Hand-over note after our visit to the regional training authority, which buys for its vocational colleges by tender.

They want a desktop robot arm with four driven axes. It picks packs up from above by suction and stacks them on a small pallet, so that students can learn palletising. The framework is for 400 arms a year. Price and upkeep count equally: a middle-priced product, not a toy and not a factory robot.

What it must do:
- Carry packs of 1 kg with smooth, flat tops.
- Work anywhere from 380 to 480 mm from its turning axis, from the bench top to 200 mm above it, and 120° to each side of straight ahead.
- Keep the pack level, and turn it by a quarter turn between pick and place.
- Swing a quarter turn with full load within 2 s, and set down within 2 mm of the taught place.
- Run through six-hour teaching days in dry rooms with light dust.
- Not sink, loaded, when the stop button is pressed or the power fails.
- Find its own position after switching on.

What it must fit:
- It is bolted to the bench with M6. Footprint at most 230 mm square, body at most 420 mm wide, mass at most 9 kg, so that one instructor can carry it.
- The control cabinet is a separate lot. It holds the motor drivers and pump, and gives 24 V and 5 V DC and a vacuum of 0.8 bar through a 4 mm hose. Everything must unplug at the back of the base, which doesn't turn.
- The colleges' other grippers fix with four M3 screws on an 18 mm circle.

College technicians do the repairs. They must be able to change any motor with hand tools, without taking the arm apart.

# The design

**What the pack asks of the shoulder**

The hard cases are a 1 kg pack far out, the same pack when the power goes, and the swing. A SCARA would carry the weight on its bearings, but it needs a guided vertical stroke of 200 mm. I choose a jointed arm with two links of 200 mm, the shoulder 136 mm above the bench and 90 mm in front of the turning axis.

Where the motors sit decides the rest. A geared stepper with its brake weighs 1.03 kg. At the elbow it would add 1.03 × 9.81 × 0.2 = 2.0 N m to the shoulder. So both arm drives sit on the turret, on the shoulder axis, one each side. The right one turns the upper arm. The left one turns a 40 mm crank, and a push rod takes that motion to a 40 mm tail on the forearm.

The wrist has to stay level. A motor there would be more weight at the end, so two levelling rods do it. The first runs from a fixed lug on the turret to a rocker on the elbow axle, the second from the rocker to the wrist. All their levers are 40 mm and all rods 200 mm, so the three loops are parallelograms and the tool stays level with nothing to control.

I estimate 0.5 kg for forearm and tool and 0.45 kg for the upper arm. With the upper arm nearly flat, the shoulder carries 1.5 × 9.81 × 0.2 + 0.45 × 9.81 × 0.1 = 3.4 N m. A NEMA 17 closed-loop stepper of 0.44 N m through 20:1 at 95 % gives just over 8.3 N m at its peak; I count on 5.8 for continuous work. The forearm needs about 2.7 N m and gets the same drive. Each has a spring brake of 0.3 N m, which is 6 N m at the joint.

**The push rod near its dead point**

The rod loses its grip as it comes into line with the crank. I let the forearm lie 5° to 137° below the upper arm's line, which leaves 20° between rod and crank when folded. At the drive's peak the rod then sees 8.3 / 0.04 / sin 20° = 607 N. Its bearings are 6 × 17 × 6, good for 850 N at rest. The rod is 6061, 4 mm thick and 9 mm wide; as a pinned strut it buckles sideways at about 820 N. At 3 mm it would go at 345 N.

The upper arm returns most of this force to the crank's hub, through a thin 15 × 21 × 4 bearing between that hub and the left arm plate. The gearbox shaft, ordered for 300 N radial, should feel only the difference, about 130 N. But the two forces lie 10 mm apart and also bend it, with over 7 N m at the gearbox's face, where 300 N on the shaft's middle makes 3.2. So the crank's hub needs a support of its own, or the gearbox a stronger shaft. That needs a test.

The levelling rods have an easier life. The tool hangs 71 mm in front of the wrist, so 1.2 kg gives 0.84 N m. With the forearm 80° down, the upper rod sees 0.84 / 0.04 / sin 14° = 87 N. These rods and the main pivots run on flanged bearings 6 × 13 × 5. The left elbow bearing is the doubtful one: at the drive's peak about 520 N of the push rod's force passes through it, more than the 440 N or so that catalogues rate it for at rest. Before release it needs a larger bearing, or the forearm drive's peak held to 5.8 N m, which leaves 363 N; either needs a test.

**Turning the turret without raising it**

The base drive is 124 mm long. Under the turret it would lift the shoulder by about 100 mm, and at 480 mm on the bench the upper arm would have to lie only 2.5° above horizontal, below the 5° that I allow. So the drive stands on the turning axis, shaft down, and its shaft is clamped in a fixed steel spindle. The motor turns with the turret. The price is that the upper arm can lean back only 6°, where its cover is 2 mm from that motor.

One crossed-roller ring, 35 × 95 × 15 and sealed, carries the turret. The overhang puts about 10 N m on it, which a pair of ball bearings would need height to carry.

Loaded and stretched out, the turret has about 0.5 kg m² of inertia. Reaching 90°/s in half a second takes 0.5 × 3.14 = 1.6 N m. The stepper through 50:1, with its current held to 0.7 A, runs at 5.3 N m and peaks at 7.6. It has no brake, since gravity doesn't load this axis; a relay shorts its windings when the supply drops.

Two flat cables and the hose rise along a flat on the spindle, wrap round it and come back along a guide on the turret. The loop rolls at a radius of 18 mm or more, 12 thicknesses of the thicker cable. A board on the rear panel spreads the cables to keyed plugs.

**The tool end**

The fourth axis needs little torque, so a metal-gear servo of about 50 g does it; a geared stepper like the base's weighs 0.72 kg. The load's weight mustn't hang on the servo's small output. A coupling under the horn rests on a ball bearing in the frame's floor, and the horn floats 0.5 mm on its spline. One bearing can't hold the tool upright by itself, so the side pull of a swinging pack still reaches that output; this needs a test.

Below are a 25 mm flange with the four M3 on 18 mm, a bent bracket, a sprung stem with 6 mm of travel and a 40 mm bellows cup on an 8 mm nipple. Its lip is 38.4 mm across inside, so 1158 mm² × 0.08 N/mm² = 93 N.

**How 400 a year are made**

Four hundred sets don't repay moulds or dies for pieces of this size. The arm plates are 3 mm 6061, cut by laser and reamed, with braces of flat bar between them. The forearm is 42 mm over its plates and swings inside the upper arm with 1.5 mm a side. Cheeks, floor, rocker and wrist are milled 6061. The plinth is folded 2 mm steel, the covers are folded 5052, and hubs, pins and axles are turned. Only the cable guide and the fold clamp are sintered in PA12, because their shapes would be awkward to mill.

The upper arm and the crank each sit on a hub's 13 mm spigot and are held by four M3 screws. One 3 mm dowel in a short radial slot backs their grip: 8.3 / 0.0095 = 870 N at the peak. The slot keeps spigot and dowel from fighting.

**Assembly, and a college technician**

The arm is stacked from the right, and the left cheek goes on last. Only then is the left upper plate screwed to its braces, so that it finds the shaft's own axis. Each cheek's foot has an open slot over its dowel. With the cover off, the drive's leads unplugged, the arm propped, and the cheek's, the web's and the hub's set screws out, the cheek slides off sideways with its drive. The base drive lifts out once the covers and the rear panel are off and its clamp and deck screws are undone.

Inductive switches give each stepper axis a rough home, and the encoder's next index pulse sets the zero. One motor turn is 18° at the arm joints, so a switch can drift a little without harm, as long as the index isn't close to the point where it trips.

**Check against the brief**

- Load, 1 kg: the drives meet it. The cup is sized for a power cut on the way down, 380 mm out. The wrist is then 219 mm in front of the shoulder, and both brakes together pull it up with 12 / 0.219 = 55 N, of which 1 kg in 1.2 takes 46 N. The cup's 93 N is twice that; a 20 mm cup would hold 21 N and drop the pack. Brakes that bite harder than their 0.3 N m, or a cut while the arm reaches outward, which jerks the pack sideways, may still shake it off, onto a student's hand; to be tested.
- Working zone: met. On the bench the cup reaches from 333 to 548 mm, and all four corners of the zone lie within the joint limits.
- Swing to each side: met, 135°.
- Level: met for the tool; a pack picked off its centre may still tip on the soft cup, to be tested.
- Quarter turn: met; the tool turns 180° in all.
- Quarter swing within 2 s: the drive makes 1.5 s with half-second ramps. The pack then sees up to 1.9 m/s² sideways, which at a friction of 0.5 asks the cup for 9.8 + 1.9 / 0.5 = 14 N of its 93 N; whether a tall pack stays on the cup at that pace is to be tested.
- Set-down within 2 mm: missed if the base comes from either side. Backlash of 20 arcmin at 480 mm is 2.8 mm. Always approaching from one side should cure it; to be tested.
- Six-hour days: 3.4 N m against 5.8 continuous; motor heat to be tested.
- Dust: the pivots are shielded and the ring is sealed, but the servo's frame is open; to be tested.
- No sinking: met for the arm, 6 N m of brake against 3.4, but missed for the pack. It stays on the cup only as long as the cabinet's vacuum lasts, and can then fall on a student's hand. So the plinth needs a vacuum tank before release, with a non-return valve toward the cabinet, and a valve that vents the cup only under current and otherwise keeps it on the tank. The tank's size, from the leak measured at real packs, and its place beside the cables have still to be worked out.
- Own position after switching on: to be tested. The shoulder's switch is on for only 12.5° before the stop, less than one motor turn, so each index has to be set at assembly, and again after a motor change.
- Footprint, width and bench bolts: met, 205 mm square, 378 mm and eight holes for M6.
- Mass: 7 to 8 kg by estimate; to be weighed.
- Cabinet, hose and gripper interfaces: met, with two D-sub sockets and a hose union in the plinth's rear wall. Every contact is taken, so the tank's valve needs a small socket of its own there; the room between plugs and bench bolts must still be checked.
- Motor changes: met by the layout for the steppers; the time is to be tested. The servo lifts off after four screws, but its lead runs through four clips in the arm to the board, and drawing it out has to be tried too.
- Price and upkeep: not costed; both must be worked out for 400 arms a year before the tender.

The model doesn't have the vacuum tank, the tank's two valves and the extra socket yet, nor the base motor's relay and the servo's 6 V converter.

Two more faults stay open. The hose hangs in a loop behind the cup, down to about 30 mm above its lip, and can catch a taller pack there; it needs a guide on the wrist that holds it higher. And to change a flat cable, its contacts must come out of the plug first, because the plug doesn't pass the spindle's slot beside the other cable and the hose. Either the slot must grow, or the spare cable must come with an extractor for its contacts.

design.py (build123d, millimetres) builds the pieces and their assembly, and ends with product, the parts list, where each made piece names the folder of its shop programs. Its other words: bodies: what moves as one, the first standing still; joins: how the copies of a body hold; joints: a tree, each at 0 in the pose drawn; stops: copies that meet at the end of a range; loops: pins that close a linkage; couples: gears, screws, belts and cables; springs: their two ends; cables: drawn only; order: each copy with the way it comes from, and how far; show: about six seconds of the product at work; stands: false if it is held, hung or bolted down; mounted: what a wall, door or bench holds; carries: the load of its use; yearly: how many are made in a year; spec: the ratings, loads, sizes and flows of such a product; drives: what moves each axis; tools: tool points with their payload; unit: two parts of one bought reducer or screw; tolerances: datums, sizes and fits that matter, by piece. Part 1 of 3:

FILE: design.py
"""Desktop palletising arm: four axes, three parallelograms, closed-loop steppers, 1 kg on a suction cup.

The shoulder axis lies along x and the arm reaches toward -y. Right is the robot's right, -x.
Points of the linkage are (forward, up); points of a link are (along it, toward its back).
"""
from functools import cache
from math import acos, atan2, cos, degrees, hypot, radians, sin, tan

from build123d import *


def polar(radius, angle, centre=(0, 0)):
    return (centre[0] + radius * cos(radians(angle)), centre[1] + radius * sin(radians(angle)))


def circle_of(diameter, count, first=0):
    return [polar(diameter / 2, first + 360 * k / count) for k in range(count)]


def corners(x, y):
    return [(-x, -y), (x, -y), (x, y), (-x, y)]


# ---- Shop sizes
CLEAR = {2: 2.4, 2.5: 2.9, 3: 3.4, 4: 4.5, 5: 5.5, 6: 6.6}  # clearance holes, ISO 273
COUNTERBORE = {3: (6, 3.2), 4: (8, 4.4)}  # diameter and depth for socket heads
LEAD = 0.3  # lead-in of seats, spigots and shaft ends
SLIP = 0.02  # off a shaft that slides into a reamed hole
PRESS = 0.01  # undersize of the reamers for pressed dowels, and for the seats of bearings that are captive
TIGHT_PRESS = 0.015  # where its seat alone retains a bearing: the middle of N6, and held to that band
DOWEL_SLOT_TRAVEL = 0.3  # where a spigot or another dowel already locates a piece, a dowel stands in a short slot
POWDER_T = 0.06  # the powder coat

# ---- Linkage
SHOULDER = (90, 136)
LINK = 200  # upper arm, forearm and the three rods
LEVER = 40  # crank, tail, lug, rocker legs and wrist uprights
UPPER_ANGLE, FORE_ANGLE = 48, -56  # above horizontal, as it stands
TAIL_ANGLE = 157  # from the forearm's line
LUG_ANGLE = 140
LEVEL_ANGLE = 86
CRANK_ANGLE = FORE_ANGLE + TAIL_ANGLE
UPPER_STOPS, FORE_STOPS = (2, 96.5), (-81, 12)  # hard stops, just beyond the ranges
KEY_ANGLE = 30  # keys and set screws of both shoulder hubs, where a straight driver reaches them
ELBOW = polar(LINK, UPPER_ANGLE, SHOULDER)
WRIST = polar(LINK, FORE_ANGLE, ELBOW)
CRANK_PIN, TAIL_PIN = polar(LEVER, CRANK_ANGLE, SHOULDER), polar(LEVER, CRANK_ANGLE, ELBOW)
LUG_PIN, REAR_PIN = polar(LEVER, LUG_ANGLE, SHOULDER), polar(LEVER, LUG_ANGLE, ELBOW)
TOP_PIN, WRIST_PIN = polar(LEVER, LEVEL_ANGLE, ELBOW), polar(LEVER, LEVEL_ANGLE, WRIST)
TOOL_X, TOOL_REACH = -6, 71  # the tool axis, from the middle plane and from the wrist axle
TOOL = (TOOL_X, -WRIST[0] - TOOL_REACH, WRIST[1])

# ---- Plinth and pad
PLINTH, PLINTH_H, PLINTH_T = 176, 25, 2
PLINTH_R = 1.5
PLINTH_FOOT, PLINTH_WALLS = 205, (171, 175)  # the front and rear walls lap the side walls
BENCH_HOLES = (100, 191)  # M6, along and across the flanges
REAR_BENCH_HOLES = 150  # outside the hoods of the plugs
PLINTH_PORT = 62
SOCKET_Z = PLINTH_H / 2
# D-sub 15 and 25 with pins, IEC 60807: place, shell, screw spacing, flange
POWER_SOCKET, SIGNAL_SOCKET = (22, 26, 33.3, 39), (-33, 39.7, 47, 53)
SOCKET_SHELL, SOCKET_FLANGE, SOCKET_BACK, SOCKET_PLAY = 9, 12.5, 12, 0.5
SCREW_LOCK_H, SCREW_LOCK_STUD = 4, 6  # wall and screw lock together are the 6 between mated flanges
UNION_X, UNION_D = 55, 8
PAD, PAD_T, PAD_R, PAD_SCREWS = 156, 6, 6, 65
PAD_Z = PLINTH_H + PAD_T
PAD_RECESS, PAD_PORT = 1, 36
# The base's home switch comes onto a screw head on the pad near the right end of the swing, and stays on it up to the stop
HOME_R, HOME_ANGLE, TARGET_ANGLE, TARGET_D = 72, 30, -105, 6
HOME_TARGET = polar(HOME_R, TARGET_ANGLE)
# Two pins under the floor meet a buffer on a post in the pad, just beyond the base's range
BASE_STOP, STOP_R, STOP_L, STOP_POST_D, STOP_BUFFER_D, STOP_BUFFER_H = 138, 58, 20, 8, 16, 14
STOP_BUFFER_BORE = 7.7  # stretched 4 % over the post
STOP_SPAN = 11  # degrees between the middles of pin and buffer, when they touch
STOP_ANGLES = (BASE_STOP + STOP_SPAN - 90, 270 - BASE_STOP - STOP_SPAN)

# ---- Base axis: crossed-roller ring RU66
RING_BORE, RING_D, RING_H, RING_SPLIT = 35, 95, 15, 66
RING_INNER, RING_OUTER = circle_of(45, 8, 22.5), circle_of(83, 8, 22.5)
SPINDLE_Z = PAD_Z - PAD_RECESS
SPINDLE_FLANGE, SPINDLE_FLANGE_T, SPINDLE_PILOT_H, SPINDLE_TAPER = 54, 3.5, 4, 2
SPINDLE_D, SPINDLE_H, SPINDLE_RELIEF, SPINDLE_SEAT, SPINDLE_FLAT = 34, 66, 11, 20, 9.5
SLIT_W, SLIT_DEPTH, CLAMP_SCREWS, CLAMP_DOWN = 1.5, 32, 17, 5  # two M4 of class 12.9 clamp the gearbox's shaft with 11 N m
RING_Z = SPINDLE_Z + SPINDLE_FLANGE_T

# ---- Base cable way: two flat cables and the hose rise along the spindle's flat, wrap round it, and come back along a guide
POWER_T, SIGNAL_T, TRUNK_W, HOSE_D = 1.5, 1.2, 25, 4
CABLE_SLOT_L, CABLE_SLOT_W, CABLE_SLOT_R, GROMMET_T = 30, 8, 3, 0.5
SPINDLE_TIE_Z, SPINDLE_TIE_W = 50, 3.6
TRUNK_Z, HOSE_Z = 71.5, 88  # their middles, on the spindle and in the guide
FOLD_GAP, FOLD_T, FOLD_HALF, FOLD_SCREW, FOLD_HOLE = 5.5, 2, 12, (-7, 6.5), 7.5
GUIDE_R, GUIDE_WALL, GUIDE_BORE, GUIDE_H, GUIDE_SHELF_T = 58, 2.5, 48, 35, 1.5
GUIDE_START, GUIDE_LIP, GUIDE_END = 122, 136, 252  # azimuths
GUIDE_SCREW_R, GUIDE_SCREW_ANGLES, GUIDE_TAB_T = 65, (150, 235), 3
GUIDE_SCREWS = [polar(GUIDE_SCREW_R, a) for a in GUIDE_SCREW_ANGLES]
WRAP_START, LOOP_ANGLE = 70, 180  # the loop rolls 33 degrees each way, at a radius of 18 or more: 12 thicknesses of the power trunk

# ---- Turret
FLOOR_Z, FLOOR_T = 47, 10
FLOOR_TOP = FLOOR_Z + FLOOR_T
FLOOR_HALF, FLOOR_REAR_HALF, FLOOR_REAR, FLOOR_PORT = 43, 70, 57, 42
FLOOR_RELIEF = (74, 2.5)  # the RU66's least housing shoulder: it clears inner ring and seal
CHEEK_IN, CHEEK_T = 28, 8
CHEEK_OUT = CHEEK_IN + CHEEK_T
CHEEK_FRONT, CHEEK_REAR, CHEEK_TOP, CHEEK_BEVEL = 32, 22, 28, 14  # from the shoulder axis
# A cheek slides off sideways with its drive: its foot's slot leaves the dowel, and a key reaches its screws in front of the plinth
CHEEK_SCREWS, CHEEK_SCREW_DEPTH, CHEEK_DOWEL, DOWEL_D, SHAFT_PORT = (10, 26), 15, -12, 6, 12
FOOT_SLOT_W, FOOT_SLOT_H, FOOT_SLOT_R = DOWEL_D + 2 * SLIP, 10, 2.6
WEB_FRONT, WEB_T = 84, 8
WEB_Z, WEB_END_TOP, WEB_TOP, WEB_STEP = 97, 117, 121, 21
# Two dowels locate the web on the right cheek, the lower one in a slot, and a third the lug on the web: they set the tool's level
WEB_SCREWS, WEB_DOWELS, WEB_HOLE, WEB_DOWEL_IN = (107, 101), (100.5, 113.5), 9, 6  # one M4 on the right, one on the left
LUG_COUNTERBORE, LUG_DOWEL_Z, LUG_DOWEL_IN = (7.5, 3), 101, 7
WEB_HOLES = ((11.5, 115.5), (21, 106.5))
LUG_X, LUG_T, LUG_GROOVE, LUG_SCREW_Z, LUG_FOOT_TOP = -14, 8, 2, 110, -11
ARM_STOP_R, ARM_STOP_ANGLE, ARM_STOP_L, ARM_STOP_HOLE = 22, 106.5, 12, 7  # a dowel in a flat-bottomed hole of the right cheek, and in a slot of the upper arm
POSTS, POST_H = [(-18, 26), (18, 26), (0, -32)], 40  # clear of the cables' loop
DECK_Z, DECK_T = FLOOR_TOP + POST_H, 6
DECK_TOP = DECK_Z + DECK_T
DECK_HALF, DECK_FRONT, DECK_REAR, DECK_COUNTERBORE = 31, 58, 33, (6, 2)
SWITCH_D, SWITCH_L = 8, 40  # the base's inductive switch, M8 x 1
HOME_SWITCH = (*polar(HOME_R, HOME_ANGLE), 38.5)
# The arm's two switches look sideways from a stand on the deck, so that nothing can land on them: the right one at the upper plate's heel,
# from 84 degrees up to the stop, and the left one at the crank, from a forearm 3 degrees below horizontal up to the stop
ARM_SWITCH_W, ARM_SWITCH_L, ARM_SWITCH_TOP, ARM_SWITCH_FACE, ARM_SWITCH_HOLES = 8, 30, 147, 4, (17, 26)  # face and holes from the tip
STAND, STAND_T, STAND_W, STAND_H, STAND_PITCH = (-8.5, -47.5), 9, 18, 32, 9
STAND_SCREWS = [(STAND[0], STAND[1] + side * STAND_PITCH / 2) for side in (-1, 1)]

# ---- Turret covers
COVER_T = 1.5
COVER_HALF, COVER_FACET = 84.5, 22
COVER_IN = COVER_HALF - COVER_T
COVER_FRONT = SHOULDER[0] + CHEEK_FRONT + COVER_T
COVER_REAR = FLOOR_REAR + COVER_T
COVER_Z, SKIRT_TOP, ROOF_Z = 40, 107, 177.5
ROOF_IN, ROOF_FRONT, ROOF_PORT = 34, 52, (46, -24, 12)
FRONT_SCREWS = (77, 100.5)
POST_SCREWS = (51, 97)
REAR_SCREWS = ((42, 103), (42, 145), (-19, 145))  # y and z
PANEL_FLANGE, PANEL_SCREW_X = 23, 22
COVER_POST_D, COVER_POST_STUD, COVER_POST_RELIEF, COVER_POST_HOLE, COVER_POST_FLATS = 8, 6, (3, 1.5), 9, 5
COVER_POST_L = COVER_IN - CHEEK_OUT

# ---- Geared steppers: NEMA 17 frame; output face with pilot 22, 4 x M3 on 28, shaft 8 with a key of 3
FRAME, FRAME_BEVEL = 42, 5
PILOT_D, PILOT_H, GEAR_SCREWS = 22, 2, circle_of(28, 4, 45)
SHAFT_D, SHAFT_L, KEY_W, KEYWAY_TOP = 8, 21.5, 3, 5.4
KEY_TOP = KEYWAY_TOP - 0.2
NOSE_D, NOSE_L, GEARS_L, ADAPTER_L = 36, 13, 29, 14
GEARBOX_L = NOSE_L + GEARS_L + ADAPTER_L
MOTOR_L, END_CAP_L, BRAKE_L, ENCODER_L = 45, 5, 21, 31
BASE_MOTOR_L, BASE_ENCODER_L = 40, 28
BOX_W, BOX_H, LEAD_PITCH = 25, 6.5, 5  # the cable box on the encoder
RATIO, BASE_RATIO = 20, 50  # all three gearboxes have the length of two stages

# ---- Shoulder hubs
HUB_D, HUB_SPIGOT, HUB_CIRCLE = 25, 13, 19
# The spigot centres a link on its hub. One dowel in a radial slot, square to the key, clocks it and backs the grip of the four screws
HUB_DOWEL_D, HUB_DOWEL_L, HUB_DOWEL_ANGLE = 3, 10, 90  # web and lug take the same dowel
CRANK_SCREW_DEPTH = 8  # for two diameters of full thread
IDLER_BORE, IDLER_D, IDLER_W, IDLER_FLANGE = 15, 21, 4, (23, 0.8)  # F6702
ARM_HUB_L, ARM_SPIGOT_L = 8, 5

# ---- Arms
PLATE_T, UPPER_IN, FORE_IN = 3, 22.5, 18
UPPER_OUT, FORE_OUT = UPPER_IN + PLATE_T, FORE_IN + PLATE_T
UPPER_BELLY, UPPER_BACK, FORE_BELLY, FORE_BACK = -6.5, 54, -3.5, 57
BOSS_R, DISC_R, UPPER_DISC, FORE_DISC, TAIL_R = 15, 30, 9, 15, 8
WINDOW_W = 23
UPPER_WINDOWS, UPPER_WINDOW_L = ((63.5, 23.5), (147.5, 23.5)), 67
FORE_WINDOWS, FORE_WINDOW_L = ((60.5, 26.5), (139.5, 26.5)), 63
TIE_D = 2.5
UPPER_TIES, FORE_TIES = [(19 + 84 * k, 40.5) for k in range(3)], [(26 + 73 * k, 42) for k in range(3)]
BRACE_W, BRACE_T, BRACE_PITCH = 20, 6, 10
UPPER_BRACES = ((67, -0.5), (151, -0.5), (47, 50), (153, 50))
FORE_BRACES = ((47, 0), (137, 0), (47, 52), (157, 52))
HOOD_L, HOOD_T, HOOD_R, HOOD_HOLE, HOOD_NOTCH, HOOD_SCREWS = 140, 1, 1, 6, 6.5, 80
UPPER_HOOD, FORE_HOOD = (45.5, 57), (46, 59.5)  # lower edge and top

# ---- Pivots: flanged ball bearings F686, 6 x 13 x 5, and in the push rod F606, 6 x 17 x 6
PIN_D, SEAT_D, BEARING_W, BEARING_FLANGE, FLANGE_T = 6, 13, 5, 15, 1.1
PIVOT_SEAT, TIGHT_SEAT = SEAT_D - PRESS, SEAT_D - TIGHT_PRESS
FLANGE_FLOAT = 0.2  # between the flanges of a pair and their piece, so that clamping the inner rings doesn't load the balls
PUSH_SEAT_D, PUSH_BEARING_W, PUSH_FLANGE, PUSH_FLANGE_T = 17, 6, 19, 1.2  # 850 N at rest, for 610 at the drive's peak
SPACER_D, SHIM_T, THIN_SHIM_T = 8, 1, 0.3
LEVER_T, ROD_W, EYE_R, PUSH_EYE_R = 4, 9, 10, 10.5
PIN_L, PIN_HEAD_D, PIN_HEAD_T, PIN_FLATS, AXLE_HOLE, SPACER_BORE = 9.5, 8.5, 1, 7, 11, 6.1
# the right faces of levers, rods and their bearings
ROCKER_X = -7
LOWER_BEARING_X = ROCKER_X - SHIM_T - BEARING_W
LOWER_ROD_X = LOWER_BEARING_X + FLANGE_T
UPPER_BEARING_X = ROCKER_X + LEVER_T + SHIM_T
UPPER_ROD_X = UPPER_BEARING_X + BEARING_W - FLANGE_T - LEVER_T
PUSH_BEARING_X = FORE_IN - SHIM_T - PUSH_BEARING_W
PUSH_ROD_X = PUSH_BEARING_X + PUSH_FLANGE_T
CRANK_X = PUSH_BEARING_X - SHIM_T - LEVER_T
CRANK_R = 14
ROCKER_R, ROCKER_HUB_L, ROCKER_SINK = 11, 12, 15.5  # two bearings hold it square; the left one's flange is sunk, to pass the upper rod
ROCKER_SINK_H = FLANGE_T + FLANGE_FLOAT
ROCKER_LEFT = ROCKER_X + LEVER_T
# outer faces of the forearm's bearings, and of the carrier's
ELBOW_RIGHT, ELBOW_LEFT, WRIST_OUT = -FORE_OUT - FLANGE_T, UPPER_IN - THIN_SHIM_T, FORE_IN - THIN_SHIM_T
COLLAR_T, COLLAR_SINK, COLLAR_LEAD = 1.5, 8.5, 0.2  # the elbow axle's collar takes its screw's pull, and is sunk in the right upper plate
COLLAR_SINK_H = COLLAR_T - UPPER_IN - ELBOW_RIGHT
CARRIER_OUT = WRIST_OUT - (FLANGE_T + FLANGE_FLOAT / 2)
CARRIER_IN = CARRIER_OUT - LEVER_T
SPACERS = {"short": ROCKER_HUB_L + FLANGE_T - 2 * BEARING_W, "long": ELBOW_LEFT - BEARING_W - ROCKER_LEFT, "pin": CARRIER_IN - UPPER_BEARING_X - BEARING_W}

# ---- Wrist; heights are from the wrist axle
CARRIER_LOW, CARRIER_DECK, CARRIER_NOSE, CARRIER_GAP, CARRIER_R = -9, -3, 50, 11, 9
CARRIER_GAP_R, CARRIER_BEVEL, SUNK_D = 3.5, 3, 9.5  # countersinks for ISO 10642 M4
SERVO_FRAME_W, SERVO_FRAME_REAR, SERVO_FRAME_FRONT = 18, -20, 34.5  # forward of the tool axis
SERVO_FRAME_LOW, SERVO_FRAME_FLOOR, SERVO_FRAME_TOP = -2, 1, 22
MOUNT_T, MOUNT_HEEL, MOUNT_SCREWS = 4, 25, (31, 40)
FRAME_SCREWS = [(x, z) for z in (8, 16) for x in (-4.5, 4.5)]
MOUNT_DOWEL_D, MOUNT_DOWEL_L, MOUNT_DOWELS = 2, 8, (-6, 6)  # a pair in each leg of the mount, midway between its screws, the left one in a slot
FOOT_DOWEL_F, FRAME_DOWEL_Z = sum(MOUNT_SCREWS) / 2, (FRAME_SCREWS[0][1] + FRAME_SCREWS[-1][1]) / 2
SERVO_REAR, SERVO_FRONT, SERVO_W, SERVO_EAR, SERVO_EAR_T = -9, 26, 17.5, 6, 2.5
SERVO_LOW, SERVO_BEVEL, SERVO_BAND, SERVO_TOP, SERVO_CAP, SERVO_LEAD_Z = 17, 2.5, (28.5, 46.5), 49.5, 2, 42
SERVO_SCREWS = [(x, -f) for f in (SERVO_REAR - SERVO_EAR / 2, SERVO_FRONT + SERVO_EAR / 2) for x in (-4.5, 4.5)]
HORN_Z, HORN_D, HORN_T, HORN_SCREWS = 10, 20, 2.5, circle_of(16, 4, 45)
SPLINE_D, SPLINE_TEETH, SPLINE_Z, SPLINE_GAP = 5.9, 25, 12.5, 0.5  # the horn floats on the spline, so the servo carries no weight
COUPLING_Z = SERVO_FRAME_FLOOR + FLANGE_T
COUPLING_T, COUPLING_HUB = 2.5, 11
TOOL_PIN_D, TOOL_PIN_L, TOOL_PIN_Z = 2, 10, 5  # a spring pin through coupling and shaft carries the tool and its torque
TOOL_FLANGE_Z, TOOL_FLANGE_D, TOOL_FLANGE_T, TOOL_SCREWS = -13, 25, 4, circle_of(18, 4, 45)
BRACKET_W, BRACKET_H, BRACKET_T, BRACKET_FRONT, BRACKET_REAR = 26, 29, 1.5, 15, -13
BRACKET_Z = TOOL_FLANGE_Z - BRACKET_H
STEM_THREAD, STEM_D, STROKE = 10, 6, 6  # buffer stem M10 x 1
SLEEVE_TOP, SLEEVE_COLLAR, SLEEVE_NOSE = 8, -2, -8  # from the bracket's underside
STEM_SEAT, STEM_HEX, STEM_HEAD = SLEEVE_NOSE - STROKE, 5, 2
CUP_D, CUP_H = 40, 23  # holds twice what the brakes' hardest stop on the way down asks for
CUP_NECK, NIPPLE_D, NIPPLE_BARB = 5, 8, 10.4
CUP_Z = BRACKET_Z + STEM_SEAT - STEM_HEX

# ---- Junction board
BOARD_W, BOARD_H, BOARD_R, BOARD_T, BOARD_Z, BOARD_HOLES = 124, 72, 3, 1.6, 134, corners(57, 31)
STANDOFF_L, CLINCH_HOLE = 8, 4.2
BOARD_Y = COVER_REAR - STANDOFF_L
# mated headers: length, width, height
HEADERS = {"Motor plug": (12.4, 5.8, 10), "Encoder plug": (17.9, 4.5, 8), "Brake plug": (7.4, 5.8, 10), "Switch plug": (9.9, 5.8, 10),
           "Servo plug": (7.9, 4.5, 8), "Power plug": (27.6, 20, 7.4), "Signal plug": (27.9, 13, 5)}
SIDE_ENTRY = {"Power plug": 18, "Signal plug": 11}  # the trunks' plugs come from below, and end so far under their pins
PEG_D, PEG_PITCH, PEG_DROP = 3, 16.7, 5.8  # the Micro-Fit header's two pegs
# the places of their pins on the board; three are base, shoulder, forearm
PLUGS = {"Motor plug": ((28, 2), (-50, -16), (50, -16)), "Encoder plug": ((28, 14), (-50, 5), (50, 5)), "Brake plug": ((-50, -5), (50, -5)),
         "Switch plug": ((50, 18), (-32, -14), (30, -12)), "Servo plug": ((-32, 12),), "Power plug": ((-2, -25.5),), "Signal plug": ((34, -28),)}

X, Y, Z = Vector(1, 0, 0), Vector(0, 1, 0), Vector(0, 0, 1)


# ---- Sketches and features that many pieces share
def outline(points, plane=Plane.XY):
    """A polygon through (x, y) or (x, y, corner radius)."""
    ends, count = [], len(points)
    for k, point in enumerate(points):
        here, before, after = (Vector(*points[i % count][:2]) for i in (k, k - 1, k + 1))
        back, on, radius = (before - here).normalized(), (after - here).normalized(), point[2] if len(point) > 2 else 0
        half = acos(max(-1, min(1, back.dot(on)))) / 2
        reach = radius / tan(half)
        middle = here + (back + on).normalized() * (radius / sin(half) - radius) if radius else None
        ends.append((here + back * reach, middle, here + on * reach))
    with BuildSketch(plane) as sketch:
        with BuildLine():
            for k, (start, middle, end) in enumerate(ends):
                if middle is not None:
                    ThreePointArc(start, middle, end)
                if (ends[(k + 1) % count][0] - end).length > 1e-6:
                    Line(end, ends[(k + 1) % count][0])
        make_face()
    return sketch.sketch


def strip(path, thickness, radius, plane):
    """The section of a bent sheet that lies to the left of the path; radius is that of the insides of its bends."""
    points = [Vector(*p) for p in path]
    ways = [(b - a).normalized() for a, b in zip(points, points[1:])]
    near, far = [], []
    for point, way_in, way_out in zip(points, [ways[0], *ways], [*ways, ways[-1]]):
        turn = way_in.cross(way_out).Z
        radii = (0, 0) if abs(turn) < 1e-9 else (radius + thickness, radius) if turn > 0 else (radius, radius + thickness)
        across = point + Z.cross(way_in + way_out) * (thickness / (1 + way_in.dot(way_out)))
        near.append((point.X, point.Y, radii[0]))
        far.append((across.X, across.Y, radii[1]))
    return outline(near + far[::-1], plane)


def lever(start, start_radius, end, end_radius):
    """Two round bosses and the taper between them."""
    way = degrees(atan2(end[1] - start[1], end[0] - start[0]))
    flank = degrees(acos((start_radius - end_radius) / hypot(end[0] - start[0], end[1] - start[1])))
    with BuildSketch() as sketch:
        with BuildLine():
            a, b, c = (polar(start_radius, way + turn, start) for turn in (flank, 180, -flank))
            d, e, f = (polar(end_radius, way + turn, end) for turn in (-flank, 0, flank))
            ThreePointArc(a, b, c)
            Line(c, d)
            ThreePointArc(d, e, f)
            Line(f, a)
        make_face()
    return sketch.sketch


def round_off(sketch, points, radius):
    """Fillets the corners of the sketch that lie nearest to the points."""
    fillet([sketch.vertices().sort_by_distance((*p, 0))[0] for p in points], radius)


def holes(points, into, diameter, depth, lead=0, far_lead=0, counterbore=None):
    """Holes that start at the points and run along into."""
    r = diameter / 2
    mouth = [(counterbore[0] / 2, 0), (counterbore[0] / 2, counterbore[1]), (r, counterbore[1])] if counterbore else [(r + lead, 0), (r, lead)] if lead else [(r, 0)]
    end = [(r, depth - far_lead), (r + far_lead, depth)] if far_lead else [(r, depth)]
    cutter = Solid.revolve(outline([(0, 0), *mouth, *end, (0, depth)], Plane.XZ).face(), 360, Axis.Z)
    with Locations(*[Plane(p, z_dir=into) for p in points]):
        add(cutter, mode=Mode.SUBTRACT)


def dowel_slot(mouth, diameter, depth):
    """A slot with a lead-in, along x of the plane mouth: its flanks hold a dowel, and its length takes up the scatter of that dowel's distance."""
    for lead, height, taper in ((0, depth, 0), (LEAD, LEAD, 45)):
        with BuildSketch(mouth) as slot:
            SlotCenterToCenter(DOWEL_SLOT_TRAVEL, diameter + SLIP + 2 * lead)
        extrude(slot.sketch, height, taper=taper, mode=Mode.SUBTRACT)


def level(points, z=0):
    return [(x, y, z) for x, y in points]


def turned(steps, bore=0, bore_lead=LEAD):
    """The half section of a round piece that stands on z = 0: (diameter, length) steps, with a chamfer on each outer corner."""
    z, points = 0, []
    for k, (d, length) in enumerate(steps):
        below, above = steps[k - 1][0] if k else 0, steps[k + 1][0] if k + 1 < len(steps) else 0
        edge = min(LEAD, length / 4, (d - bore) / 8 if bore else LEAD)
        points += [(d / 2 - edge, z), (d / 2, z + edge)] if d > below + 2 * edge else [(d / 2, z)]
        z += length
        points += [(d / 2, z - edge), (d / 2 - edge, z)] if d > above + 2 * edge else [(d / 2, z)]
    inside = [(bore / 2 + bore_lead, z), (bore / 2, z - bore_lead), (bore / 2, bore_lead), (bore / 2 + bore_lead, 0)] if bore and bore_lead else [(bore / 2, z), (bore / 2, 0)]
    return outline(points + inside, Plane.XZ)


def rod(diameter, low, high, mode=Mode.ADD):
    with Locations((0, 0, (low + high) / 2)):
        Cylinder(diameter / 2, high - low, mode=mode)


def block(x, y, z, mode=Mode.ADD):
    """A box between the pairs x, y and z."""
    with Locations((sum(x) / 2, sum(y) / 2, sum(z) / 2)):
        Box(abs(x[1] - x[0]), abs(y[1] - y[0]), abs(z[1] - z[0]), mode=mode)


def hexagon(flats, low, high, mode=Mode.ADD):
    extrude(outline(circle_of(flats / cos(radians(30)), 6), Plane.XY.offset(low)), high - low, dir=Z, mode=mode)


def keyway(low, high):
    """The keyway (DIN 6885) of a bore for the gearbox shaft, along +x."""
    block((0, KEYWAY_TOP), (-KEY_W / 2, KEY_W / 2), (low, high), Mode.SUBTRACT)


def keyed_seat(length, set_z):
    """A hub's keyway, and the hole of the set screw over it."""
    keyway(0, length)
    holes([(HUB_D / 2, 0, set_z)], -X, 4, HUB_D / 2 - KEYWAY_TOP + 2)


def sector(section, start, end):
    """Revolves a section (radius, z) about the z axis, between two azimuths."""
    revolve(outline(section, Plane.XZ.rotated((0, 0, start))), Axis.Z, end - start)


def side_plane(x):
    """Forward and up, at x."""
    return Plane((x, 0, 0), x_dir=-Y, z_dir=-X)


# ---- Base
def plinth_wing(length, bench_holes):
    """Half the top, a wall and its flange, toward +x."""
    half, flat = PLINTH / 2, PLINTH / 2 - PLINTH_R - PLINTH_T
    section = [(0, PLINTH_H - PLINTH_T), (half - PLINTH_T, PLINTH_H - PLINTH_T), (half - PLINTH_T, 0), (PLINTH_FOOT / 2, 0)]
    with BuildPart() as wing:
        extrude(strip(section, PLINTH_T, PLINTH_R, Plane.XZ), length / 2, both=True)
        for side in (-1, 1):  # corner reliefs
            block((0, half), (side * flat, side * half), (PLINTH_H - PLINTH_R - PLINTH_T, PLINTH_H), Mode.SUBTRACT)
        fillet(wing.edges().filter_by(Axis.Z).group_by(Axis.X)[-1], 5)
        holes([(BENCH_HOLES[1] / 2, side * bench_holes / 2, 0) for side in (-1, 1)], Z, CLEAR[6], PLINTH_T)
    return wing.part


def make_plinth():
    """A folded steel tray, open below, with four flanges for the bench."""
    half = PLINTH / 2
    with BuildPart() as plinth:
        for k in range(4):
            add(plinth_wing(PLINTH_WALLS[k % 2], REAR_BENCH_HOLES if k == 1 else BENCH_HOLES[0]), rotation=(0, 0, 90 * k))
        holes([(0, 0, PLINTH_H)], -Z, PLINTH_PORT, PLINTH_T)
        holes(level(corners(PAD_SCREWS, PAD_SCREWS), PLINTH_H), -Z, CLEAR[5], PLINTH_T)
        holes([(*HOME_TARGET, PLINTH_H)], -Z, TARGET_D + 2, PLINTH_T)  # keeps the home target from bottoming
        for x, shell, screws, _ in (POWER_SOCKET, SIGNAL_SOCKET):
            with BuildSketch(Plane.XZ.offset(-half)):
                with Locations((x, SOCKET_Z)):
                    RectangleRounded(shell + SOCKET_PLAY, SOCKET_SHELL + SOCKET_PLAY, 2.5)
            extrude(amount=PLINTH_T, mode=Mode.SUBTRACT)
            holes([(x + side * screws / 2, half, SOCKET_Z) for side in (-1, 1)], -Y, CLEAR[3], PLINTH_T)
        holes([(UNION_X, half, SOCKET_Z)], -Y, UNION_D + 0.5, PLINTH_T)
    return plinth.part


def make_pad():
    with BuildPart() as pad:
        with BuildSketch():
            RectangleRounded(PAD, PAD, PAD_R)
        extrude(amount=PAD_T)
        holes([(0, 0, PAD_T)], -Z, SPINDLE_FLANGE, PAD_RECESS, LEAD)
        holes([(0, 0, 0)], Z, PAD_PORT, PAD_T)
        holes(level(RING_INNER), Z, CLEAR[4], PAD_T)
        holes(level(corners(PAD_SCREWS, PAD_SCREWS)), Z, 5, PAD_T)
        holes([(*HOME_TARGET, 0)], Z, TARGET_D, PAD_T)
        holes([(0, -STOP_R, PAD_T)], -Z, STOP_POST_D - PRESS, PAD_T, LEAD)
    return pad.part


SPINDLE_STEPS = [(SPINDLE_FLANGE - 0.05, SPINDLE_FLANGE_T), (RING_BORE - SLIP, SPINDLE_PILOT_H), (SPINDLE_D, SPINDLE_H - SPINDLE_FLANGE_T - SPINDLE_PILOT_H)]
CLAMP_PLACES = [(side * CLAMP_SCREWS / 2, -SPINDLE_FLAT, SPINDLE_H - CLAMP_DOWN) for side in (-1, 1)]
FOLD_PLACE = (FOLD_SCREW[0], -SPINDLE_FLAT, TRUNK_Z + FOLD_SCREW[1] - SPINDLE_Z)


def cable_slot(inset=0):
    with BuildSketch() as slot:
        with Locations((0, -SPINDLE_FLAT - CABLE_SLOT_W / 2)):
            RectangleRounded(CABLE_SLOT_L - 2 * inset, CABLE_SLOT_W - 2 * inset, CABLE_SLOT_R - inset)
    return slot.sketch


def make_spindle():
    """Stands still. Its slit top clamps the base gearbox's shaft and key; the cables rise along its flat, on -y, and wrap round it"""
    with BuildPart() as spindle:
        revolve(turned(SPINDLE_STEPS, SHAFT_D), Axis.Z)
        with Locations((0, 0, SPINDLE_FLANGE_T + SPINDLE_PILOT_H - LEAD)):  # a taper leads the ring onto the pilot
            Cone((RING_BORE - SLIP) / 2, SPINDLE_D / 2, SPINDLE_TAPER, align=(Align.CENTER, Align.CENTER, Align.MIN))
        holes([(0, 0, 0)], Z, SPINDLE_RELIEF, SPINDLE_H - SPINDLE_SEAT)
        keyway(SPINDLE_H - SPINDLE_SEAT, SPINDLE_H)
        block((-RING_BORE, RING_BORE), (-RING_BORE, -SPINDLE_FLAT), (SPINDLE_FLANGE_T, SPINDLE_H), Mode.SUBTRACT)
        block((-RING_BORE, RING_BORE), (-SLIT_W / 2, SLIT_W / 2), (SPINDLE_H - SLIT_DEPTH, SPINDLE_H), Mode.SUBTRACT)
        holes(CLAMP_PLACES, Y, CLEAR[4], SPINDLE_FLAT)
        holes(CLAMP_PLACES, Y, 4, SPINDLE_D)
        holes([FOLD_PLACE], Y, 3, FOLD_HOLE)
        holes(level(RING_INNER), Z, CLEAR[4], SPINDLE_FLANGE_T)
        extrude(cable_slot(), SPINDLE_FLANGE_T, dir=Z, mode=Mode.SUBTRACT)
    return spindle.part


FOLD_EYE = FOLD_GAP + FOLD_T + HOSE_D / 2 + 0.2  # the hose's middle, from the spindle's flat


def make_fold_clamp():
    """Lies on the spindle's flat at z = 0 and presses the trunks' folds on it; its foot stands in the corner that they leave, and its eye holds the hose"""
    half, foot, eye_l, r = FOLD_HALF, 17, 6, HOSE_D / 2 + 0.5
    with BuildPart() as clamp:
        notch = [(-r, -half), (-r, -eye_l / 2 - 1, 2), (r, -eye_l / 2 - 1, 2), (r, -half)]  # the hose comes up through it
        extrude(outline(notch + [(half, -half, 2), (half, half, 2), (-half, half, 2), (-half, -half, 2)], Plane.XY.offset(FOLD_GAP)), FOLD_T, dir=Z)
        extrude(outline([(-half, half, 2), (-half, half - foot, 1), (foot - half, half, 1)]), FOLD_GAP, dir=Z)
        with Locations(Plane((0, 0, FOLD_EYE), z_dir=Y)):
            Cylinder(HOSE_D / 2 + 1.2, eye_l)
            Cylinder(HOSE_D / 2, eye_l, mode=Mode.SUBTRACT)
        holes([(*FOLD_SCREW, 0)], Z, CLEAR[3], FOLD_GAP + FOLD_T)
    return clamp.part


def make_cable_guide():
    """Turns with the turret. The trunks roll on edge between its floor and its shelf, and the hose on the shelf; a lip and an eye grip their ends"""
    bore, wall, thin = GUIDE_BORE / 2, GUIDE_R + GUIDE_WALL, GUIDE_SHELF_T
    shelf, lip, eye = HOSE_Z - HOSE_D / 2 - FLOOR_TOP, GUIDE_R - POWER_T - SIGNAL_T, GUIDE_R - HOSE_D / 2
    with BuildPart() as guide:
        sector([(bore, 0), (wall, 0), (wall, GUIDE_H), (GUIDE_R, GUIDE_H), (GUIDE_R, shelf), (bore, shelf), (bore, shelf - thin), (GUIDE_R, shelf - thin), (GUIDE_R, thin), (bore, thin)],
               GUIDE_LIP, GUIDE_END)
        sector([(lip - GUIDE_WALL, 0), (wall, 0), (wall, GUIDE_H), (GUIDE_R, GUIDE_H), (GUIDE_R, thin), (lip, thin), (lip, TRUNK_W), (lip - GUIDE_WALL, TRUNK_W)], GUIDE_START, GUIDE_LIP)
        sector([(eye - HOSE_D, shelf), (GUIDE_R, shelf), (GUIDE_R, GUIDE_H), (eye - HOSE_D, GUIDE_H, 2)], GUIDE_LIP, GUIDE_LIP + 4)
        with Locations(Plane((*polar(eye - 0.2, GUIDE_LIP + 2), shelf + HOSE_D / 2 + 0.2), z_dir=(*polar(1, GUIDE_LIP + 92), 0))):
            Cylinder(HOSE_D / 2, 6, mode=Mode.SUBTRACT)
        for angle in GUIDE_SCREW_ANGLES:
            tab = [(GUIDE_R + 1, -4.5), (GUIDE_SCREW_R + 4.5, -4.5, 4.5), (GUIDE_SCREW_R + 4.5, 4.5, 4.5), (GUIDE_R + 1, 4.5)]
            extrude(outline(tab, Plane.XY.rotated((0, 0, angle))), GUIDE_TAB_T, dir=Z)
        holes(level(GUIDE_SCREWS), Z, CLEAR[3], GUIDE_TAB_T)
    return guide.part


# ---- Turret
def make_floor():
    notch, post = COVER_POST_D / 2 + 4, -SHOULDER[0]
    left = [(FLOOR_HALF, -COVER_FRONT, 2), (FLOOR_HALF, post - notch, 1), (CHEEK_OUT, post - notch, 3.5), (CHEEK_OUT, post + notch, 3.5), (FLOOR_HALF, post + notch, 1),
            (FLOOR_HALF, -33, 10), (51, -14, 30), (51, 8, 8), (FLOOR_REAR_HALF, 22, 8), (FLOOR_REAR_HALF, FLOOR_REAR, 8)]
    with BuildPart() as floor:
        extrude(outline(left + [(-x, y, r) for x, y, r in left[::-1]]), FLOOR_T, dir=Z)
        holes([(0, 0, 0)], Z, RING_D, RING_Z + RING_H - FLOOR_Z, LEAD)  # pilot for the ring
        holes([(0, 0, 0)], Z, *FLOOR_RELIEF)
        holes([(0, 0, FLOOR_T)], -Z, FLOOR_PORT, FLOOR_T, 1)
        holes(level(RING_OUTER + POSTS), Z, 4, FLOOR_T)
        holes(level(GUIDE_SCREWS), Z, 3, FLOOR_T)
        holes(level([HOME_SWITCH[:2]]), Z, SWITCH_D, FLOOR_T)
        holes(level([polar(STOP_R, a) for a in STOP_ANGLES]), Z, DOWEL_D - PRESS, FLOOR_T, LEAD)
        for side in (-1, 1):
            x = side * (CHEEK_IN + CHEEK_T / 2)
            holes([(x, post - f, 0) for f in CHEEK_SCREWS], Z, CLEAR[4], FLOOR_T, counterbore=COUNTERBORE[4])
            holes([(x, post - CHEEK_DOWEL, 0)], Z, DOWEL_D - PRESS, FLOOR_T, LEAD)
            holes([(side * CHEEK_OUT, post, POST_SCREWS[0] - FLOOR_Z)], X * -side, 4, 10)
            holes([(side * PANEL_SCREW_X, FLOOR_REAR, FLOOR_T / 2)], -Y, 4, 10)
    return floor.part


def web_end(heights):
    """Places on the middle of the web's end, from the shoulder axis."""
    return [(WEB_FRONT - WEB_T / 2 - SHOULDER[0], z - SHOULDER[1]) for z in heights]


def plain_cheek(web_screw):
    """Forward is x and up is y from the shoulder axis; the gearbox sits on z = 0."""
    foot, middle = FLOOR_TOP - SHOULDER[1], CHEEK_T / 2
    with BuildPart() as cheek:
        extrude(outline([(-CHEEK_REAR, foot), (CHEEK_FRONT, foot), (CHEEK_FRONT, CHEEK_TOP - CHEEK_BEVEL), (CHEEK_FRONT - CHEEK_BEVEL, CHEEK_TOP),
                         (-CHEEK_REAR, CHEEK_TOP, 10)]), CHEEK_T, dir=Z)
        holes([(0, 0, 0)], Z, PILOT_D, PILOT_H + 0.5, LEAD)
        holes([(0, 0, 0)], Z, SHAFT_PORT, CHEEK_T)
        holes(level(circle_of(28, 4), CHEEK_T), -Z, CLEAR[3], CHEEK_T, counterbore=COUNTERBORE[3])
        holes(level(web_end([web_screw])), Z, CLEAR[4], CHEEK_T, counterbore=COUNTERBORE[4])
        holes([(0, POST_SCREWS[1] - SHOULDER[1], 0)], Z, 4, CHEEK_T)
        holes([(f, foot, middle) for f in CHEEK_SCREWS], Y, 4, CHEEK_SCREW_DEPTH)
        near, far, top = CHEEK_DOWEL - FOOT_SLOT_W / 2, CHEEK_DOWEL + FOOT_SLOT_W / 2, foot + FOOT_SLOT_H
        extrude(outline([(near, foot), (far, foot), (far, top, FOOT_SLOT_R), (near, top, FOOT_SLOT_R)]), CHEEK_T, dir=Z, mode=Mode.SUBTRACT)
        holes([(CHEEK_FRONT, z - SHOULDER[1], middle) for z in FRONT_SCREWS], -X, 3, 9)
    return cheek.part


def make_left_cheek():
    return plain_cheek(WEB_SCREWS[1])


WEB_LOW_DOWEL, WEB_HIGH_DOWEL = level(web_end(WEB_DOWELS), -CHEEK_T)
WEB_SLOT = (Plane(WEB_LOW_DOWEL, x_dir=Y, z_dir=Z), HUB_DOWEL_D, CHEEK_T)


def make_right_cheek():
    """It locates the web, and holds the upper arm's stop."""
    with BuildPart() as cheek:
        add(mirror(plain_cheek(WEB_SCREWS[0]), Plane.XY, mode=Mode.PRIVATE))
        holes([WEB_HIGH_DOWEL], Z, HUB_DOWEL_D, CHEEK_T, LEAD)
        dowel_slot(*WEB_SLOT)
        holes([(*polar(ARM_STOP_R, ARM_STOP_ANGLE), -CHEEK_T)], Z, DOWEL_D - PRESS, ARM_STOP_HOLE, LEAD)
    return cheek.part


def make_web():
    """Ties the cheeks together under the hubs, and stops the crank both ways; its front is z = 0."""
    left = [(CHEEK_IN, 0, 0), (CHEEK_IN, WEB_END_TOP - WEB_Z, 0), (WEB_STEP, WEB_END_TOP - WEB_Z, 3.5), (WEB_STEP, WEB_TOP - WEB_Z, 0)]
    with BuildPart() as web:
        extrude(outline(left + [(-x, y, r) for x, y, r in left[::-1]]), WEB_T, dir=-Z)
        block((LUG_X - LUG_T / 2, LUG_X + LUG_T / 2), (0, WEB_TOP - WEB_Z), (-WEB_T, LUG_GROOVE - WEB_T), Mode.SUBTRACT)
        holes([(LUG_X, LUG_SCREW_Z - WEB_Z, 0)], -Z, CLEAR[4], WEB_T, counterbore=LUG_COUNTERBORE)
        holes([(x, z - WEB_Z, 0) for x, z in WEB_HOLES], -Z, TIE_D, WEB_T)
        holes([(LUG_X, LUG_DOWEL_Z - WEB_Z, LUG_GROOVE - WEB_T)], Z, HUB_DOWEL_D, HUB_DOWEL_L - LUG_DOWEL_IN + 1, LEAD)
        holes([(-CHEEK_IN, z - WEB_Z, -WEB_T / 2) for z in WEB_DOWELS], X, HUB_DOWEL_D - PRESS, WEB_DOWEL_IN + 1, LEAD)
        for side, z in zip((-1, 1), WEB_SCREWS):
            holes([(side * CHEEK_IN, z - WEB_Z, -WEB_T / 2)], X * -side, 4, WEB_HOLE)
    return web.part


def make_lug():
    """The fixed end of the lower levelling rod, about the shoulder axis; its foot stands in the web's groove"""
    pin, front, foot = polar(LEVER, LUG_ANGLE), WEB_FRONT - WEB_T + LUG_GROOVE - SHOULDER[0], WEB_Z - SHOULDER[1]
    with BuildPart() as lug:
        with BuildSketch():
            add(outline([(front, foot), (front, LUG_FOOT_TOP - 3), (-17, -8, 6), (-17, 0), (-34, 0), (-28, foot, 5)]))
            add(lever((-25.5, 0), 8.5, pin, 8))
        extrude(amount=0.05 - LUG_T)
        block((-LEVER - 10, 0), (LUG_FOOT_TOP, LEVER), (-LUG_T, -LEVER_T), Mode.SUBTRACT)
        holes([(*pin, -LEVER_T)], Z, PIN_D, LEVER_T, LEAD, LEAD)
        holes([(front, LUG_SCREW_Z - SHOULDER[1], -LUG_T / 2)], -X, 4, 13)
        holes([(front, LUG_DOWEL_Z - SHOULDER[1], -LUG_T / 2)], -X, HUB_DOWEL_D - PRESS, LUG_DOWEL_IN + 1, LEAD)
    return lug.part

def make_deck():
    """Carries the base drive and the switch stand"""
    with BuildPart() as deck:
        left = [(DECK_HALF, -DECK_FRONT, 6), (DECK_HALF, DECK_REAR, 6)]
        extrude(outline(left + [(-x, y, r) for x, y, r in left[::-1]]), DECK_T, dir=Z)
        holes([(0, 0, DECK_T)], -Z, PILOT_D, PILOT_H + 0.5, LEAD)
        holes([(0, 0, 0)], Z, SHAFT_PORT, DECK_T)
        holes(level(GEAR_SCREWS), Z, CLEAR[3], DECK_T, counterbore=DECK_COUNTERBORE)
        holes(level(POSTS), Z, CLEAR[4], DECK_T)
        holes(level(STAND_SCREWS), Z, CLEAR[3], DECK_T)
    return deck.part


def switch_screws(side):
    """Where the screws of the switch on that side enter the stand's other face."""
    return [(-side * STAND_T / 2, -side * STAND_PITCH / 2, ARM_SWITCH_TOP - DECK_TOP - down) for down in ARM_SWITCH_HOLES]


def make_switch_stand():
    """One switch lies on each of its faces"""
    with BuildPart() as stand:
        extrude(outline([(-STAND_W / 2, 0), (STAND_W / 2, 0), (STAND_W / 2, STAND_H, 2), (-STAND_W / 2, STAND_H, 2)], side_plane(0)), STAND_T / 2, both=True)
        for side in (-1, 1):
            holes(switch_screws(side), X * side, CLEAR[3], STAND_T, counterbore=COUNTERBORE[3])
            holes([(0, side * STAND_PITCH / 2, 0)], Z, 3, 9)
    return stand.part


def side_cover():
    """The left cover: a side wall with a faceted skirt folded round the front and a roof folded in behind the drive."""
    wrap, eave = COVER_FRONT - COVER_FACET - 4, ROOF_Z - COVER_FACET - 4  # where the flat wall ends
    with BuildPart() as cover:
        extrude(outline([(-COVER_REAR, COVER_Z, 2), (wrap, COVER_Z), (wrap, SKIRT_TOP), (ROOF_FRONT, SKIRT_TOP, 6), (ROOF_FRONT, eave), (-COVER_REAR, eave)], side_plane(COVER_HALF)), COVER_T, dir=-X)
        skirt = [(CHEEK_IN, -COVER_FRONT), (COVER_HALF - COVER_FACET, -COVER_FRONT), (COVER_HALF, COVER_FACET - COVER_FRONT), (COVER_HALF, -wrap)]
        extrude(strip(skirt, COVER_T, COVER_T, Plane.XY.offset(COVER_Z)), SKIRT_TOP - COVER_Z, dir=Z)
        roof = [(COVER_HALF, eave), (COVER_HALF, ROOF_Z - COVER_FACET), (COVER_HALF - COVER_FACET, ROOF_Z), (ROOF_IN, ROOF_Z)]
        extrude(strip(roof, COVER_T, COVER_T, Plane.XZ.offset(ROOF_FRONT)), ROOF_FRONT + COVER_REAR, dir=Y)
        fillet(cover.edges().filter_by(Axis.Z).sort_by_distance((ROOF_IN, -ROOF_FRONT, ROOF_Z))[0], 10)
        fillet(cover.edges().filter_by(Axis.Z).sort_by_distance((ROOF_IN, COVER_REAR, ROOF_Z))[0], 2)
        fillet(cover.edges().filter_by(Axis.Y).sort_by_distance((CHEEK_IN, -COVER_FRONT, SKIRT_TOP))[0], 2)
        edge = FLOOR_HALF + 0.5  # the floor's nose shows through the skirt
        extrude(outline([(0, COVER_Z), (edge, COVER_Z), (edge, FLOOR_TOP + 0.5, 0.5), (0, FLOOR_TOP + 0.5)], Plane.XZ.offset(COVER_FRONT)), COVER_T, dir=Y, mode=Mode.SUBTRACT)
        fillet(cover.edges().filter_by(Axis.Y).sort_by_distance((edge, -COVER_FRONT, COVER_Z))[0], 10)
        holes([(CHEEK_IN + CHEEK_T / 2, -COVER_FRONT, z) for z in FRONT_SCREWS], Y, CLEAR[3], COVER_T)
        holes([(COVER_HALF, -SHOULDER[0], z) for z in POST_SCREWS] + [(COVER_HALF, y, z) for y, z in REAR_SCREWS], -X, CLEAR[3] + 0.4, COVER_T)
    return cover.part


def make_left_cover():
    with BuildPart() as cover:
        add(side_cover())
        holes([(*ROOF_PORT[:2], ROOF_Z)], -Z, ROOF_PORT[2], COVER_T)
    return cover.part


def make_right_cover():
    with BuildPart() as cover:
        add(mirror(side_cover(), Plane.YZ, mode=Mode.PRIVATE))
    return cover.part


def make_rear_panel():
    """Closes the turret behind; it carries the board, and its flanges take the covers' screws."""
    eave, top, flat = ROOF_Z - COVER_FACET - 2, ROOF_Z - COVER_T - 0.5, COVER_IN - 2 * COVER_T
    with BuildPart() as panel:
        channel = [(COVER_IN, COVER_REAR - PANEL_FLANGE), (COVER_IN, COVER_REAR), (-COVER_IN, COVER_REAR), (-COVER_IN, COVER_REAR - PANEL_FLANGE)]
        extrude(strip(channel, COVER_T, COVER_T, Plane.XY.offset(COVER_Z)), eave - COVER_Z, dir=Z)
        gable = [(flat, eave), (flat, eave + 3), (flat - top + eave + 3, top)]
        extrude(outline(gable + [(-x, z) for x, z in gable[::-1]], Plane.XZ.offset(-COVER_REAR)), COVER_T, dir=-Y)
        holes([(x, COVER_REAR, BOARD_Z + z) for x, z in BOARD_HOLES], -Y, CLINCH_HOLE, COVER_T)
        tip, low = 8 - REAR_SCREWS[-1][0], 2 * REAR_SCREWS[-1][1] - eave
        for side in (-1, 1):
            ear = [(PANEL_FLANGE - COVER_REAR, low), (tip, low, 4), (tip, eave, 4), (PANEL_FLANGE - COVER_REAR, eave)]
            extrude(outline(ear, side_plane(side * COVER_IN)), COVER_T, dir=X * -side)
            holes([(side * COVER_IN, y, z) for y, z in REAR_SCREWS], X * -side, CLINCH_HOLE, COVER_T)
            holes([(side * PANEL_SCREW_X, COVER_REAR, FLOOR_Z + FLOOR_T / 2)], -Y, CLEAR[4], COVER_T)
    return panel.part


def make_cover_post():
    """M4 stud below, M3 hole above, two flats for a 7 mm spanner"""
    top = COVER_POST_STUD + COVER_POST_L
    with BuildPart() as post:
        revolve(turned([(4, COVER_POST_STUD - COVER_POST_RELIEF[1]), COVER_POST_RELIEF, (COVER_POST_D, COVER_POST_L)]), Axis.Z)
        holes([(0, 0, top)], -Z, 3, COVER_POST_HOLE)
        for side in (-1, 1):
            block((side * PIN_FLATS / 2, side * COVER_POST_D), (-4, 4), (top - COVER_POST_FLATS, top), Mode.SUBTRACT)
    return post.part


def make_board():
    with BuildPart() as board:
        with BuildSketch():
            RectangleRounded(BOARD_W, BOARD_H, BOARD_R)
        extrude(amount=BOARD_T)
        holes(level(BOARD_HOLES), Z, 3.2, BOARD_T)
        x, y = PLUGS["Power plug"][0]
        holes([(x + side * PEG_PITCH / 2, y - PEG_DROP, 0) for side in (-1, 1)], Z, PEG_D, BOARD_T)
    return board.part


# ---- Shoulder
HUB_SCREWS, HUB_DOWEL = circle_of(HUB_CIRCLE, 4, 45), polar(HUB_CIRCLE / 2, -HUB_DOWEL_ANGLE)
ARM_HUB_STEPS = [(HUB_SPIGOT - SLIP, ARM_SPIGOT_L), (HUB_D, ARM_HUB_L)]
ARM_HUB_SET = ARM_SPIGOT_L + ARM_HUB_L / 2
CRANK_HUB_L = UPPER_IN - IDLER_FLANGE[1] - 0.7 - CRANK_X - LEVER_T
CRANK_HUB_STEPS = [(HUB_SPIGOT - SLIP, LEVER_T), (HUB_D, CRANK_HUB_L), (IDLER_BORE + 1.6, 0.7), (IDLER_BORE - SLIP / 2, 5.8)]
CRANK_HUB_SET = LEVER_T + CRANK_HUB_L - 3.5


def hub_slot(link_angle, thickness):
    """The radial slot for a hub's dowel, in a link that stands at that angle."""
    way = Vector(polar(1, KEY_ANGLE + HUB_DOWEL_ANGLE - link_angle))
    return Plane(way * HUB_CIRCLE / 2, x_dir=way, z_dir=Z), HUB_DOWEL_D, thickness


ARM_SLOT, CRANK_SLOT = hub_slot(UPPER_ANGLE, PLATE_T), hub_slot(CRANK_ANGLE, LEVER_T)


def make_arm_hub():
    with BuildPart() as hub:
        revolve(turned(ARM_HUB_STEPS, SHAFT_D), Axis.Z)
        keyed_seat(ARM_SPIGOT_L + ARM_HUB_L, ARM_HUB_SET)
        holes(level(HUB_SCREWS, ARM_SPIGOT_L), Z, 3, ARM_HUB_L)
        holes([(*HUB_DOWEL, ARM_SPIGOT_L)], Z, HUB_DOWEL_D - PRESS, ARM_HUB_L, LEAD)
    return hub.part


def make_crank_hub():
    """The crank sits on its spigot, and the left arm plate's bearing on its journal."""
    with BuildPart() as hub:
        revolve(turned(CRANK_HUB_STEPS, SHAFT_D), Axis.Z)
        keyed_seat(sum(length for _, length in CRANK_HUB_STEPS), CRANK_HUB_SET)
        holes(level(HUB_SCREWS, LEVER_T), Z, 3, CRANK_SCREW_DEPTH)
        holes([(*HUB_DOWEL, LEVER_T)], Z, HUB_DOWEL_D - PRESS, CRANK_HUB_L - 2.5, LEAD)
    return hub.part


def make_crank():
    """Two noses on its boss are the forearm's stops: one comes to lie on the web's front, the other on its top"""
    front, top = WEB_FRONT - SHOULDER[0], WEB_TOP - SHOULDER[1]
    noses = ([(front, 0), (front, top - 5, 1.5), (0, top - 5, 3), (CRANK_R - 2, -4)],
             [(0, 0), (0, -CRANK_R), (front, top), (front - WEB_T - 1, top, 3), (-2 * CRANK_R, 0)])
    with BuildPart() as crank:
        with BuildSketch():
            add(lever((0, 0), CRANK_R, (LEVER, 0), EYE_R))
            for nose, stop in zip(noses, FORE_STOPS):
                add(outline(nose), rotation=-stop - TAIL_ANGLE)
        extrude(amount=LEVER_T)
        holes([(0, 0, 0)], Z, HUB_SPIGOT, LEVER_T, LEAD)
        holes(level(circle_of(HUB_CIRCLE, 4, 45 + KEY_ANGLE - CRANK_ANGLE)), Z, CLEAR[3], LEVER_T)
        dowel_slot(*CRANK_SLOT)
        holes([(LEVER, 0, 0)], Z, PIN_D, LEVER_T, far_lead=LEAD)
    return crank.part


# ---- Arms: along the link is x, toward its back is y
def brace_screws(braces):
    return [(u + side * BRACE_PITCH / 2, w) for u, w in braces for side in (-1, 1)]


def hood_middle(braces):
    return (braces[2][0] + braces[3][0]) / 2


def hood_screws(braces):
    return [(hood_middle(braces) + side * HOOD_SCREWS / 2, braces[2][1]) for side in (-1, 1)]


def pierce_arm_plate(windows, length, braces, ties):
    slot = outline([(x, y, WINDOW_W / 2) for x, y in corners(length / 2, WINDOW_W / 2)])
    for place in windows:
        extrude(Pos(*place) * slot, PLATE_T, dir=Z, mode=Mode.SUBTRACT)
    holes(level(brace_screws(braces)), Z, CLEAR[3], PLATE_T)
    holes(level(hood_screws(braces)), Z, 2.5, PLATE_T)
    holes(level(ties), Z, TIE_D, PLATE_T)


def upper_plate():
    crown = UPPER_DISC + DISC_R
    with BuildPart() as plate:
        with BuildSketch() as sketch:
            add(outline([(0, -BOSS_R + 4), (12, UPPER_BELLY), (LINK, UPPER_BELLY), (LINK, UPPER_BACK, 5), (2, UPPER_BACK, 6), (2, crown), (-BOSS_R, crown - 3, 14), (-BOSS_R, 0)]))
            Circle(BOSS_R)
            with Locations((LINK, UPPER_DISC)):
                Circle(DISC_R)
            round_off(sketch, [(LINK - 26, UPPER_BELLY), (14, UPPER_BELLY)], 10)
            round_off(sketch, [(LINK, crown), (2, crown)], 1.5)
        extrude(amount=PLATE_T)
        pierce_arm_plate(UPPER_WINDOWS, UPPER_WINDOW_L, UPPER_BRACES, UPPER_TIES)
    return plate.part


STOP_SLOT_W = CLEAR[DOWEL_D]
STOP_SLOT_PLAY = degrees((STOP_SLOT_W - DOWEL_D) / 2 / ARM_STOP_R)
STOP_SLOT = (ARM_STOP_ANGLE - UPPER_STOPS[1] + STOP_SLOT_PLAY, ARM_STOP_ANGLE - UPPER_STOPS[0] - STOP_SLOT_PLAY)


def make_right_upper_plate():
    with BuildPart() as plate:
        add(upper_plate())
        with BuildSketch():  # the ends of this slot are the upper arm's stops
            SlotArc(CenterArc((0, 0), ARM_STOP_R, STOP_SLOT[0], STOP_SLOT[1] - STOP_SLOT[0], mode=Mode.PRIVATE), STOP_SLOT_W)
        extrude(amount=PLATE_T, mode=Mode.SUBTRACT)
        holes([(LINK, 0, 0)], Z, COLLAR_SINK, COLLAR_SINK_H)
        holes([(LINK, 0, COLLAR_SINK_H)], Z, PIN_D, PLATE_T - COLLAR_SINK_H, COLLAR_LEAD)
        holes([(0, 0, 0)], Z, HUB_SPIGOT, PLATE_T, LEAD)
        holes(level(circle_of(HUB_CIRCLE, 4, 45 + KEY_ANGLE - UPPER_ANGLE)), Z, CLEAR[3], PLATE_T)
        dowel_slot(*ARM_SLOT)
    return plate.part


def make_left_upper_plate():
    with BuildPart() as plate:
        add(upper_plate())
        holes([(LINK, 0, PLATE_T)], -Z, PIN_D, PLATE_T, LEAD)
        holes([(0, 0, PLATE_T)], -Z, IDLER_D - PRESS, PLATE_T, LEAD)
    return plate.part


def fore_plate(tail):
    nose, crown = polar(BOSS_R, 29, (LINK, 0)), FORE_DISC + DISC_R
    with BuildPart() as plate:
        with BuildSketch() as sketch:
            add(outline([(2, FORE_BELLY), (LINK, FORE_BELLY), nose, (nose[0] - (FORE_BACK - nose[1]) * tan(radians(29)), FORE_BACK, 10), (2, FORE_BACK, 4)]))
            with Locations((LINK, 0)):
                Circle(BOSS_R)
            with Locations((0, FORE_DISC)):
                Circle(DISC_R)
            if tail:
                add(lever((0, FORE_DISC), DISC_R, polar(LEVER, TAIL_ANGLE), TAIL_R))
            round_off(sketch, [(LINK - BOSS_R, FORE_BELLY), (24, FORE_BELLY)], 8)
            round_off(sketch, [(2, crown)], 1.5)
        extrude(amount=PLATE_T)
        pierce_arm_plate(FORE_WINDOWS, FORE_WINDOW_L, FORE_BRACES, FORE_TIES)
    return plate.part


def make_right_fore_plate():
    with BuildPart() as plate:
        add(fore_plate(False))
        holes([(0, 0, PLATE_T)], -Z, PIVOT_SEAT, PLATE_T, LEAD)
        holes([(LINK, 0, 0)], Z, PIN_D, PLATE_T, LEAD)
    return plate.part
